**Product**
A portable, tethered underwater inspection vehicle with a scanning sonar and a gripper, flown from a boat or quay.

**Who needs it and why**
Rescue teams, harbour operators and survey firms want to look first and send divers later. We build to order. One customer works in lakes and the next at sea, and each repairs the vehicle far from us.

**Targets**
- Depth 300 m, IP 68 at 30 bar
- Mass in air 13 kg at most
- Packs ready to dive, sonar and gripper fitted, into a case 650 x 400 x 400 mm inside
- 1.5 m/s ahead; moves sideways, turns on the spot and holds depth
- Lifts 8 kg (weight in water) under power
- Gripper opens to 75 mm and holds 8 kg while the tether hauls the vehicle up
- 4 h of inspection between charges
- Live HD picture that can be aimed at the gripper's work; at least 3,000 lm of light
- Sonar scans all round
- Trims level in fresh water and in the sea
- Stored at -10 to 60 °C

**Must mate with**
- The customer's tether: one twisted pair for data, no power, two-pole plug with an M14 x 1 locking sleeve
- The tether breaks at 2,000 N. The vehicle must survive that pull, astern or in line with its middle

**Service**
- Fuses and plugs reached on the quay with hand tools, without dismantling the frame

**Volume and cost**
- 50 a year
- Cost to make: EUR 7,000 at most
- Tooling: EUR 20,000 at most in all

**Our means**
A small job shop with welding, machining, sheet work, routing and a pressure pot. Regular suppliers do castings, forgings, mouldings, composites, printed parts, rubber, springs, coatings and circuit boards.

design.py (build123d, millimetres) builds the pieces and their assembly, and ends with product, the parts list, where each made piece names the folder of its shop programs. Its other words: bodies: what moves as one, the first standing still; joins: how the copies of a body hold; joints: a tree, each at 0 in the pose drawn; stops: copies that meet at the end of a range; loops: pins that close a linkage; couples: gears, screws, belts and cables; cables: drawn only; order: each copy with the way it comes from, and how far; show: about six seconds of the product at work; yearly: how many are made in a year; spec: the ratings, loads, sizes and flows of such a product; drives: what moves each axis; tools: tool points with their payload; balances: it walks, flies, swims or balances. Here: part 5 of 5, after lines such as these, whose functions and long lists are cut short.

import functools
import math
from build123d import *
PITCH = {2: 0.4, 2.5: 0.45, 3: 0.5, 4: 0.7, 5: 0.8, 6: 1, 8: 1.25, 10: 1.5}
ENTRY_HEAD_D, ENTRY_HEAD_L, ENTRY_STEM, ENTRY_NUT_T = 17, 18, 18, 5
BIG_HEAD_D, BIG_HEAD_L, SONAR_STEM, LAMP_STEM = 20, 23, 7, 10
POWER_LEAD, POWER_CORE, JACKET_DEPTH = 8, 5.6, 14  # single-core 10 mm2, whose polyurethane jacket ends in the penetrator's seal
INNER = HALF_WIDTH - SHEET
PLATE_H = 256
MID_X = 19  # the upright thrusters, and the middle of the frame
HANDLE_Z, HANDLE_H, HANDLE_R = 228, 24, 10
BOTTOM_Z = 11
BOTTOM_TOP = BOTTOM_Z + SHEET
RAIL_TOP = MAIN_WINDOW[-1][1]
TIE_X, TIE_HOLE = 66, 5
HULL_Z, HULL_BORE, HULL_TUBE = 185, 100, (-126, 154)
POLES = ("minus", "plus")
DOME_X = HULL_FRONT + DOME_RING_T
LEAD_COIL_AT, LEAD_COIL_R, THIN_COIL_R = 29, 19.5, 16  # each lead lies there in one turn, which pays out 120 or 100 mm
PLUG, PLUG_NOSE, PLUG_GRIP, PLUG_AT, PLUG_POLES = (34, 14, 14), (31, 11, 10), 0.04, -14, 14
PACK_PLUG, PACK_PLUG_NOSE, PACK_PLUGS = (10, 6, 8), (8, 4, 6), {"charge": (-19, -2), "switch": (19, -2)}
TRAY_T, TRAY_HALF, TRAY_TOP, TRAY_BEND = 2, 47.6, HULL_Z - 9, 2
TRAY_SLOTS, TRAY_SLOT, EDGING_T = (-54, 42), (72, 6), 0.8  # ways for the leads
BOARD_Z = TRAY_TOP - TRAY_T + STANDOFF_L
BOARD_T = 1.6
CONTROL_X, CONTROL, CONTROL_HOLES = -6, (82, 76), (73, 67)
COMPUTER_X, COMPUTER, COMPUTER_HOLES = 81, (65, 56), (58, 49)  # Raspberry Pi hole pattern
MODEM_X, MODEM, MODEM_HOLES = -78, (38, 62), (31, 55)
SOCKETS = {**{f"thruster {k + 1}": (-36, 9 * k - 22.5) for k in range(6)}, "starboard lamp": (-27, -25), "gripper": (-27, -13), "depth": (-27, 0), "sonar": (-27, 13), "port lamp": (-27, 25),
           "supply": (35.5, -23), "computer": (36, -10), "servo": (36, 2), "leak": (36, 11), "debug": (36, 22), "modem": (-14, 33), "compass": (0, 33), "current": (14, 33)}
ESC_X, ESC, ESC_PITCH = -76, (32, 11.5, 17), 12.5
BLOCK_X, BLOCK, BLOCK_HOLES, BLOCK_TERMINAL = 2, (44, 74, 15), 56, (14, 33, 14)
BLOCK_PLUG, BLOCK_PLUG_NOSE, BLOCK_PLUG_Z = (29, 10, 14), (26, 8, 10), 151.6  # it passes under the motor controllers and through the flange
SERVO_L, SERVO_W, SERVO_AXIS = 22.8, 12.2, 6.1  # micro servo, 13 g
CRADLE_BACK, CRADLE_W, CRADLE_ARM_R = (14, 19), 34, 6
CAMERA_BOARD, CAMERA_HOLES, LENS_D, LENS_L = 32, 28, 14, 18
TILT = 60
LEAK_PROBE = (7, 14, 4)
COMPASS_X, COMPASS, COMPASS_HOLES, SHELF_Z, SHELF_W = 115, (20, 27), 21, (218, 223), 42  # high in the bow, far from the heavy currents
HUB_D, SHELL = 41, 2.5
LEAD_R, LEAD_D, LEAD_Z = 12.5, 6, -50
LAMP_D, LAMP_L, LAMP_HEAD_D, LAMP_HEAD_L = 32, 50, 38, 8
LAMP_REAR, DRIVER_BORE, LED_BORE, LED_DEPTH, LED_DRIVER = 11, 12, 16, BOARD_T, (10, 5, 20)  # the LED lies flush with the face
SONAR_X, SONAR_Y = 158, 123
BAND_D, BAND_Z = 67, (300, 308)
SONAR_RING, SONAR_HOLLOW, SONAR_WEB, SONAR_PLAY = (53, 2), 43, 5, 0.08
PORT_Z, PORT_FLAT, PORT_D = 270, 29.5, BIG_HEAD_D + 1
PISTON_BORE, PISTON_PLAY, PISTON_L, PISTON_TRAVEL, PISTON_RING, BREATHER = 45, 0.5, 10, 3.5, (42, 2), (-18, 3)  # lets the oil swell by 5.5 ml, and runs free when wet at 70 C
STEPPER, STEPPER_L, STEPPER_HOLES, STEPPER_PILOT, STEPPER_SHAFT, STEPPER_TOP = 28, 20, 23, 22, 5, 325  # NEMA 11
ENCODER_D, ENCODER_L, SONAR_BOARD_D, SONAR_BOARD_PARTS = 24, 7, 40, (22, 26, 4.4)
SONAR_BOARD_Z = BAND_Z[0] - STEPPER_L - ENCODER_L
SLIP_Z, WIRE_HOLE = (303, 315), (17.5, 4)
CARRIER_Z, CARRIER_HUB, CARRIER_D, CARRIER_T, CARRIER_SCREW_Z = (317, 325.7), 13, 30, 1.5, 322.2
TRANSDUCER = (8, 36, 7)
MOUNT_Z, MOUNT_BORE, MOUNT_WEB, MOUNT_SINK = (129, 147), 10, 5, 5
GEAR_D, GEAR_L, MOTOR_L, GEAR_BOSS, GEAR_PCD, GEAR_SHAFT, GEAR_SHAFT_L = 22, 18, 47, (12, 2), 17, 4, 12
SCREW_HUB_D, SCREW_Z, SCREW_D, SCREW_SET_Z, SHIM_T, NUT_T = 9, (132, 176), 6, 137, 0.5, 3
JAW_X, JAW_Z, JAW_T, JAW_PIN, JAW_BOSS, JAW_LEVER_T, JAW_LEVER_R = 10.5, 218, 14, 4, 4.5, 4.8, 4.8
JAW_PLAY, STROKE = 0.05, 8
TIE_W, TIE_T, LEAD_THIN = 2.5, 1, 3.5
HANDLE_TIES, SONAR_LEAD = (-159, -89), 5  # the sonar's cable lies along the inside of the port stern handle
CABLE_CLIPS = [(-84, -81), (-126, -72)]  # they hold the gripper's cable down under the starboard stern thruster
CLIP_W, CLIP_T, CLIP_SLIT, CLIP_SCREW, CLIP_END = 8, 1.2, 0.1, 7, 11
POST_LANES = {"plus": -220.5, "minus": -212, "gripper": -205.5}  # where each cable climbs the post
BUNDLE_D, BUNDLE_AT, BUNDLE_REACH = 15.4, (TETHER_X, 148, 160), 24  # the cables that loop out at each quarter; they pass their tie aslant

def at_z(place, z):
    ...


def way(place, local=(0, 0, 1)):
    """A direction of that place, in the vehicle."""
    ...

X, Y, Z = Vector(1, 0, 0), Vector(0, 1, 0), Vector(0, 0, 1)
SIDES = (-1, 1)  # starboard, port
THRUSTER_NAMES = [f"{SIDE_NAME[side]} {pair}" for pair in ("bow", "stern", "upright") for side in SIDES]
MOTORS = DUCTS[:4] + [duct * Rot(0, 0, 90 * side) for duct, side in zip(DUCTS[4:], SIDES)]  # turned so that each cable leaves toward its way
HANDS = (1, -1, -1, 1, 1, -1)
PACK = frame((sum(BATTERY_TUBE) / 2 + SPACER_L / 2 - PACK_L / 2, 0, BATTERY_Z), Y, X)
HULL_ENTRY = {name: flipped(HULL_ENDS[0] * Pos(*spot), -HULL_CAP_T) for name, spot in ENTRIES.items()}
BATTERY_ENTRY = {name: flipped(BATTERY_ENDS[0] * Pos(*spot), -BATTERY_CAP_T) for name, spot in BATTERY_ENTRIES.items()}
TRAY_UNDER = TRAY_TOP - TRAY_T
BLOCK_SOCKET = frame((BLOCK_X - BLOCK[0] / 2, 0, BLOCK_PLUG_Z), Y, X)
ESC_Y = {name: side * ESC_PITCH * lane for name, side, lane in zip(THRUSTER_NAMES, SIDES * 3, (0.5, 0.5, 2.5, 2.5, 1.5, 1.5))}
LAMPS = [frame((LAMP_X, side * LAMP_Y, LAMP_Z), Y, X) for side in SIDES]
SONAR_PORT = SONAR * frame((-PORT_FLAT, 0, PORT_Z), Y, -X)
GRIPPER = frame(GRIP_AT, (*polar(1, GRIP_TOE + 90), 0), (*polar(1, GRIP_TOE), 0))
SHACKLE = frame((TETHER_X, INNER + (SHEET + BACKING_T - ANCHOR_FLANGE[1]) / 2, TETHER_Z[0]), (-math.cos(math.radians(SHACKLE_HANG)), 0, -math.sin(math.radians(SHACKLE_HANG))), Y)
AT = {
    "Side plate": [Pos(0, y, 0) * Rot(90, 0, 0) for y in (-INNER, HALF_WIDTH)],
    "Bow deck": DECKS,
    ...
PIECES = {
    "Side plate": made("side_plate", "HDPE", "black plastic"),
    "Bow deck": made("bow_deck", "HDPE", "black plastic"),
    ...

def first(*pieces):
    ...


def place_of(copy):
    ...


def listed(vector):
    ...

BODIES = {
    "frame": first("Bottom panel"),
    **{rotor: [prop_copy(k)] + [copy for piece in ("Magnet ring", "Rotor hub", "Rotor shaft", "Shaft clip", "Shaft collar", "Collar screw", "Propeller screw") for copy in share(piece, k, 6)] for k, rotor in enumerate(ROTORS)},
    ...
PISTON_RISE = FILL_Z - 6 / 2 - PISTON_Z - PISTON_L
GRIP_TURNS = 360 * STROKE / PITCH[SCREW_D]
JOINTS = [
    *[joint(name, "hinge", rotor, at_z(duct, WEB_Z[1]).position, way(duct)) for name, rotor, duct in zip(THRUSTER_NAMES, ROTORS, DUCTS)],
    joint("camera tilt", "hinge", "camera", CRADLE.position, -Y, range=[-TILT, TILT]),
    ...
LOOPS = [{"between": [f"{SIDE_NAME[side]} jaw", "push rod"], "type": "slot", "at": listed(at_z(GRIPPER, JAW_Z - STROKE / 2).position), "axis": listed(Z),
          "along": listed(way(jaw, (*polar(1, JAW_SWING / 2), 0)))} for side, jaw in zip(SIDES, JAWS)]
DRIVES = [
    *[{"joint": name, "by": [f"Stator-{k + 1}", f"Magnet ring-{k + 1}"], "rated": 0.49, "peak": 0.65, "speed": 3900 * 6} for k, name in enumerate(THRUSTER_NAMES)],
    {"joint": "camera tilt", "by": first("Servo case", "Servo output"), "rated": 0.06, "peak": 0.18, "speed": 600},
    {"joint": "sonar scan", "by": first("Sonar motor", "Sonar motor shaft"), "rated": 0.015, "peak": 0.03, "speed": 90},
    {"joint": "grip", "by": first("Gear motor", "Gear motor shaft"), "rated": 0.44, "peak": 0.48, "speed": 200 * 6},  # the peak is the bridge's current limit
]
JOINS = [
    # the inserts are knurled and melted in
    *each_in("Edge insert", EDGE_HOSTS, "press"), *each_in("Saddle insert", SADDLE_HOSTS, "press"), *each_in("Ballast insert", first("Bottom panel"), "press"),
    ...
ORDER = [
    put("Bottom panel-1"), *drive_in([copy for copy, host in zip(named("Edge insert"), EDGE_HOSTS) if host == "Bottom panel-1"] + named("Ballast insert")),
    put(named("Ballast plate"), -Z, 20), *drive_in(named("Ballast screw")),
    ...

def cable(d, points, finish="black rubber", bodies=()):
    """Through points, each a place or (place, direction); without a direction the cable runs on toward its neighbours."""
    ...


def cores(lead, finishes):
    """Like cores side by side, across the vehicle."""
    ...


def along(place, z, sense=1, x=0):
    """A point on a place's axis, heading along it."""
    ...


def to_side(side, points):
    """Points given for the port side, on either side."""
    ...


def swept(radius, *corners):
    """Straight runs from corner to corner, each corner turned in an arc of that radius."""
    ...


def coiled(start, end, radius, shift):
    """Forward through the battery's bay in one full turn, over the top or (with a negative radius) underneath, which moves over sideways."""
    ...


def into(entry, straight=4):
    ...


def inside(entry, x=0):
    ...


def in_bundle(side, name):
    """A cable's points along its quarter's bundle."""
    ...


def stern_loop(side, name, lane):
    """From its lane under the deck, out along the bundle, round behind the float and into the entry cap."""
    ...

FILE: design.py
def thruster_cable(k):
    side, pair, lane = SIDES[k % 2], k // 2, (BOW_LANE, STERN_LANE, UPRIGHT_LANE)[k // 2]
    stub = [((MOTORS[k] * Pos(r, 0, LEAD_Z)).position, way(MOTORS[k], (1, 0, 0))) for r in (LEAD_R + LEAD_D / 2, HUB_D / 2 + 1)]
    run = ([((199, 83, lane[1]), (1, 1, 0)), ((206, 112, lane[1]), Y), ((166, *lane), -X)], [((-110, 139, lane[1]), (-1, 0.15, 0))], [(-42, 123, 153), ((-100, *lane), -X)])[pair]
    return cable(LEAD_D, stub + to_side(side, run) + stern_loop(side, ("bow", "stern", "upright")[pair], lane))


def lamp_cable(side):
    lamp, rail = LAMPS[side > 0], INNER - LEAD_THIN / 2 - 0.2
    run = [(125, 150, 39), ((TIE_X + 8, rail, RAIL_TOP - 3), -X), ((TIE_X - 8, rail, RAIL_TOP - 3), -X), (10, 154, 50), (-15, 154, 90), (-27, 155, 128), ((-65, *LAMP_LANE), -X)]
    return cable(LEAD_THIN, [along(lamp, LAMP_L - LED_DEPTH - LED_DRIVER[2], -1), along(lamp, -ENTRY_HEAD_L - 2, -1), *to_side(side, run), *stern_loop(side, "lamp", LAMP_LANE)])


def gripper_cable():
    """Taut to its clips on the bottom panel, then tied beside the battery's cables under the stern thruster's stream and up the post, and on with the bundle."""
    clipped, post = [Vector(x, y, BOTTOM_TOP + CLIP_T + LEAD_THIN / 2) for x, y in CABLE_CLIPS], (POST_LANES["gripper"], LEAD_THIN / 2 + 0.15 - INNER)
    run = (clipped[1] - clipped[0]).normalized()
    ahead = [along(GRIPPER, ENTRY_STEM, -1), along(GRIPPER, -ENTRY_HEAD_L - 2, -1), (0, -110, 42), (-45, -91, 29), (clipped[0] - CLIP_W * run, run), (clipped[1] + CLIP_W * run, run)]
    climb = swept(18, (-200, -85, 47.7), (*post, 42), (*post, 145), (-209, -131, 151))
    return cable(LEAD_THIN, [*ahead, (-184, -63, 40), *climb, *in_bundle(-1, "gripper")[1:], *BIGHTS["gripper"], *into(HULL_ENTRY["gripper"], 14)])


def socket(name):
    return Vector(CONTROL_X + SOCKETS[name][0], SOCKETS[name][1], BOARD_Z + BOARD_T)


def plugged(spot, rise=10):
    """Down into a socket."""
    return [(Vector(spot) + rise * Z, -Z), (spot, -Z)]


def arch(start, end, top):
    """From one upright socket over to another."""
    start, end = Vector(start), Vector(end)
    run = Vector(end.X - start.X, end.Y - start.Y).normalized()
    crest = [(Vector(spot.X, spot.Y, top) + sense * 11 * run, run) for spot, sense in ((start, 1), (end, -1))]
    return [(start, Z), (Vector(start.X, start.Y, top - 11), Z), *crest, *plugged(end, top - 11 - end.Z)]


def controller_leads(k):
    """Phases in from the entry, supply from the block, and the signal up through the tray."""
    name, low = THRUSTER_NAMES[k], TRAY_UNDER - ESC[2] / 2
    y, rear, front = ESC_Y[name], ESC_X - ESC[0] / 2, ESC_X + ESC[0] / 2
    plug = socket(f"thruster {sorted(ESC_Y.values()).index(y) + 1}")
    return [cable(3.5, [inside(HULL_ENTRY[name]), ((rear, y, low), X)], "#2a6fd0 rubber"), *cores(cable(3, [((front, y, low - 2), X), ((BLOCK_X - BLOCK[0] / 2, y, low - 2), X)]), (RED, BLACK)),
            cable(1.2, [((front, y, TRAY_UNDER - 6), X), ((TRAY_SLOTS[0], y, TRAY_UNDER), Z), ((TRAY_SLOTS[0], plug.Y, plug.Z + 10), Z), (plug + (-6, 0, 16), X), *plugged(plug)], WHITE)]


def entry_lead(name):
    """Over the modem to the control board."""
    plug, top = socket(name), max(HULL_ENTRY[name].position.Z, 205)
    return cable(2.5, [inside(HULL_ENTRY[name]), ((MODEM_X, plug.Y, top), X), ((plug.X - 12, plug.Y, top), X), *plugged(plug, top - 12 - plug.Z)], WHITE)


def in_sonar(*points):
    return [((SONAR_X + r, SONAR_Y, z), toward) for r, z, toward in points]


def battery_cable(pole, finish):
    """From the pack's plug to the block's. Outside it makes a service loop round the starboard stern thruster's stream, and is tied to the post."""
    low, high, side = BATTERY_ENTRY[pole], HULL_ENTRY[pole], SIDES[POLES.index(pole)]
    start, end, post = at_z(low, JACKET_END).position, at_z(high, JACKET_END).position, (POST_LANES[pole], POWER_LEAD / 2 + 0.15 - INNER)
    (out_x, back_x), (under, over), pin = POWER_TURNS[pole], POWER_LEVELS, side * PLUG_POLES / 2
    return [cable(POWER_CORE, [(start, X), *coiled(inside(low), along(PACK * Pos(pin, PLUG_AT), -PLUG[2]), LEAD_COIL_R, pin - start.Y)], finish),
            cable(POWER_LEAD, swept(POWER_BEND, start, (out_x, start.Y, start.Z), (*post, under), (*post, over), (back_x, end.Y, end.Z), end)),
            cable(POWER_CORE, [(end, X), inside(high), along(BLOCK_SOCKET, -BLOCK_PLUG[2], x=end.Y)], finish)]


def pack_lead(d, name, finishes):
    """From the switch or the charging socket to its plug on the pack."""
    entry, (y, z) = BATTERY_ENTRY[name], PACK_PLUGS[name]
    return cores(cable(d, coiled(inside(entry), along(PACK * Pos(y, z), -PACK_PLUG[2]), -THIN_COIL_R, -math.copysign(2 * d + 0.3, y))), finishes)


def block_lead(d, name, finish):
    """From the distribution block up through the tray, and over to the control board."""
    plug, slot = socket(name), Vector(TRAY_SLOTS[1], SOCKETS[name][1], TRAY_TOP)
    return cable(d, [((BLOCK_X + BLOCK[0] / 2, slot.Y, 162), X), (slot, Z), ((slot.X + 8, slot.Y, plug.Z + 11), Z), ((slot.X - 2, slot.Y, plug.Z + 21), -X), *plugged(plug, 11)], finish)


RED, WHITE, BLACK = "#c0281e rubber", "white rubber", "black rubber"
# the lanes under the decks' outer edges, as (out from the middle, z)
BOW_LANE, STERN_LANE, UPRIGHT_LANE, LAMP_LANE = (149, 163.5), (142, 163.5), (149, 156.5), (156, 156.5)
SONAR_LANE = (INNER - SONAR_LEAD / 2, HANDLE_Z + HANDLE_H / 2 + SONAR_LEAD / 2 + 0.3)  # along the port handle
GATHERED = (-184, 152, BUNDLE_AT[2])  # where the lanes have closed up into the bundle
# from the bundle's end round toward each entry
BIGHTS = {"starboard bow": [(-250, -29, 168), (-222, -11, 176)], "starboard stern": [(-243, -41, 168), (-221, -23, 176)], "starboard upright": [(-245, -40, 160), (-221, -23, 162)],
          "starboard lamp": [(-258, -42, 169), (-235, -31, 195)], "gripper": [(-239, -47, 163), (-213, -22, 189)],
          "port bow": [(-249, 30, 159), (-217, 9, 174)], "port stern": [(-239, 44, 158), (-217, 29, 176)], "port upright": [(-244, 40, 151), (-219, 22, 160)],
          "port lamp": [(-260, 46, 163), (-232, 27, 191)]}
POWER_BEND, POWER_TURNS, POWER_LEVELS = 29, {"minus": (-200, -196), "plus": (-206, -204)}, (42, 140)  # the battery cables' loop: where it turns off and back, and its levels at the post
PARTS_Z = BOARD_Z + BOARD_T
JACKET_END = ENTRY_HEAD_L - JACKET_DEPTH
# Supply. The positive line of the 21.6 V pack (25.2 V full, 120 A) runs through its two M5 terminals, the 100 A fuse bolted across them, and its socket; the 150 A plug and the two battery cables
#   (10 mm2 each, polyurethane, in compression seals) feed the distribution block through a 120 A plug. The sealed switch on the battery housing works the pack's enable input and so cuts every drive.
#   The pack is charged in place, at 7 A through the charging socket and its protection board; the socket is dead until a charger is on it.
# 21.6 V, 77 A with everything at full power; the controller reads the block's current sensor and throttles back at 85 A.
#   Six 35 A speed controllers, each behind a 20 A fuse of the block and with its thruster's cable (3 x 1.5 mm2; at full thrust 13 A for a level one and 10 A for an upright one, 18 A peak).
# 21.6 V, 5 A, behind the block's 7.5 A fuse and the control board's own of 5 A: the two lamps (0.7 A, a MOSFET and a 1.5 A fuse each), the modem (0.12 A),
#   the sonar (0.25 A behind a 0.75 A fuse, and RS-485 with a TVS array at the socket; its board drives the stepper, reads the encoder and reaches the transducer through the slip ring)
#   and the gripper's motor (an H-bridge that limits it to 0.64 A; the controller reads the bridge's shunt and ends each stroke at 0.58 A, on the work or on the rod's stop).
# 5 V, 3 A from the control board's converter: computer, camera (by its flat cable) and tilt servo.
# 3.3 V, 0.8 A: microcontroller, compass module and depth sensor (I2C), current sensor and leak probe. The tether's pair reaches the modem, and Ethernet the computer.
CABLES = [
    *[thruster_cable(k) for k in range(6)], *[lamp_cable(side) for side in SIDES], *[lead for pole, finish in zip(POLES, (BLACK, RED)) for lead in battery_cable(pole, finish)],
    cable(SONAR_LEAD, [along(SONAR_PORT, -SONAR_STEM), along(SONAR_PORT, BIG_HEAD_L + 1), (77, 136, 259), (55, 154, 235), ((24, INNER, 222), -X), ((-5, INNER, 222.5), -X), (-42, SONAR_LANE[0] - 0.3, 233),
                       *[((x, *SONAR_LANE), -X) for x in (HANDLE_TIES[1] + 6, HANDLE_TIES[0] - 3)], (-198, 147, 232), (-232, 113, 196), (-259, 65, 180), (-238, 22, 190), *into(HULL_ENTRY["sonar"])]),
    gripper_cable(),
    *[cable(1.5, [along(GRIPPER, ENTRY_STEM, x=side), along(GRIPPER, MOUNT_Z[0] - GEAR_L - MOTOR_L - 5, x=7 * side)], finish) for side, finish in zip(SIDES, (RED, WHITE))],
    # battery housing
    *pack_lead(1.2, "switch", (RED, WHITE)), *pack_lead(2, "charge", (RED, BLACK)),
    # electronics housing
    *[lead for k in range(6) for lead in controller_leads(k)], *[entry_lead(name) for name in ("starboard lamp", "gripper", "depth", "sonar", "port lamp")],
    block_lead(2, "supply", RED), block_lead(1.5, "current", WHITE),
    cable(2, [((COMPASS_X - COMPASS[0] / 2 + 0.5, 0, SHELF_Z[1] + BOARD_T + 2), -X), (socket("compass") + (40, -14, 33), (-1, 0.35, -0.2)), *plugged(socket("compass"), 12)], WHITE),
    cable(2.5, [inside(HULL_ENTRY["tether"]), ((MODEM_X - 27, 18, HULL_ENTRY["tether"].position.Z), X), *plugged((MODEM_X - 12, 18, PARTS_Z + 9), 3)], "#f0c020 rubber"),
    cable(3, arch((MODEM_X + 10, -18.5, PARTS_Z + 7), (COMPUTER_X - 12, -20, PARTS_Z + 7), 213), "#2a6fd0 rubber"),
    cable(2, arch(socket("modem"), (MODEM_X + 4, 20, PARTS_Z), 214), RED),
    cable(2.5, arch(socket("computer"), (COMPUTER_X - 26, -10, PARTS_Z + 6), 205), WHITE),
    *cores(cable(1, arch((DOME_X - 14, -11, HULL_Z + SERVO_W / 2), socket("servo"), 210)), (BLACK, RED, WHITE)),
    *cores(cable(1, [along(AT["Leak probe"][0], LEAK_PROBE[2]), ((66, 11, 146), -X), ((TRAY_SLOTS[1], 11, TRAY_UNDER - 4), Z), (socket("leak") + (12, 0, 10), Z), (socket("leak") + (6, 0, 16), -X), *plugged(socket("leak"))]), (RED, BLACK)),
    cable(0.5, [((COMPUTER_X + 26, 4, PARTS_Z + 5), Z), ((128, 4, 212), X), ((152, 4, 202), X), ((DOME_X + 8, 4, HULL_Z + 24), X), ((DOME_X + CRADLE_BACK[1] + BOARD_T / 2, 4, HULL_Z + CAMERA_BOARD / 2), -Z)], "white plastic", ["camera"] * 2),
    # sonar
    cable(2, [(Vector(SONAR_X + x, SONAR_Y + y, PORT_Z), toward) for x, y, toward in ((SONAR_STEM - PORT_FLAT, 0, X), (-14.5, -9, (0.3, -1, 0)), (0, -20, X), (20, -6, Y), (SONAR_BOARD_PARTS[0] / 2, 3, -X))], RED),
    cable(1.5, in_sonar((ENCODER_D / 2 + 1, SONAR_BOARD_Z, Z), (ENCODER_D / 2 + 1, SONAR_BOARD_Z + ENCODER_L, Z)), WHITE),
    *cores(cable(1, in_sonar((WIRE_HOLE[0], SONAR_BOARD_Z, Z), (WIRE_HOLE[0], BAND_Z[0] + SONAR_WEB, Z), (STEPPER_PILOT / 2, BAND_Z[0] + SONAR_WEB + 6, -X))), (RED, BLACK)),
    *cores(cable(0.8, in_sonar((-6, SLIP_Z[1] + 0.9, -X), (-18, CARRIER_Z[1] - 2, Z), (-TRANSDUCER[0] / 2, CARRIER_Z[1] + 5, X)), bodies=["sonar head"] * 3), (RED, BLACK)),
]

product = {
    "name": "Six-thruster inspection ROV with scanning sonar and gripper",
    "yearly": 50,
    "balances": True,  # it swims
    "pieces": PIECES,
    "bodies": BODIES,
    "joins": JOINS,
    "joints": JOINTS,
    "loops": LOOPS,
    "stops": [{"joint": "oil expansion", "at": -PISTON_TRAVEL, "between": first("Sonar piston", "Sonar body")}, {"joint": "oil expansion", "at": PISTON_RISE, "between": first("Sonar piston", "Fill screw")},
              {"joint": "rod", "at": STROKE, "between": first("Push rod", "Gripper nose")}],
    "couples": [{"follows": "rod", "drive": "grip", "ratio": PITCH[SCREW_D] / 360, "between": first("Push rod", "Lead screw")}],
    "drives": DRIVES,
    # the rated load is lifted under power in a sling under the middle; in the jaws it is held, bow down, while the tether hauls the vehicle up
    "tools": [{"on": "Gripper nose-1", "at": listed(at_z(GRIPPER, JAW_Z + 35).position), "payload_kg": 8}, {"on": "Bottom panel-1", "at": [MID_X, 0, BOTTOM_Z], "payload_kg": 8}],
    "order": ORDER,
    "cables": CABLES,
    "show": [
        {"light": True, "move": {name: 720 * hand for name, hand in zip(THRUSTER_NAMES[4:], HANDS[4:])}, "seconds": 1},
        {"move": {**{name: 2160 * hand for name, hand in zip(THRUSTER_NAMES, HANDS)}, "sonar scan": 180, "camera tilt": TILT}, "seconds": 1.5, "steady": True},
        {"move": {**{name: 3600 * hand for name, hand in zip(THRUSTER_NAMES[:4], HANDS)}, "sonar scan": 360, "camera tilt": -TILT, "grip": GRIP_TURNS}, "seconds": 2.4, "steady": True},
        {"move": {**{name: 0 for name in THRUSTER_NAMES}, "sonar scan": 540, "camera tilt": 0, "grip": 0}, "seconds": 2.4, "steady": True},
    ],
    "spec": {"grams": 13000, "volts": 21.6, "ip": 68, "run_hours": 4,
             "loads": [*[{"on": "Shackle pin-1", "newtons": 2000, "way": listed(pull)} for pull in (-X, (SHACKLE.position - Vector(MID_X, 0, PLATE_H / 2)).normalized())],
                       *[{"on": duct, "newtons": thrust, "way": listed(-way(place_of(duct)))} for duct, thrust in (("Duct-1", 67), ("Duct-5", 48))]],
             "work": [{"drive": "grip", "by": "motor", "out": "rod", "travel": STROKE, "newtons": 660, "rated": 440}]},
}
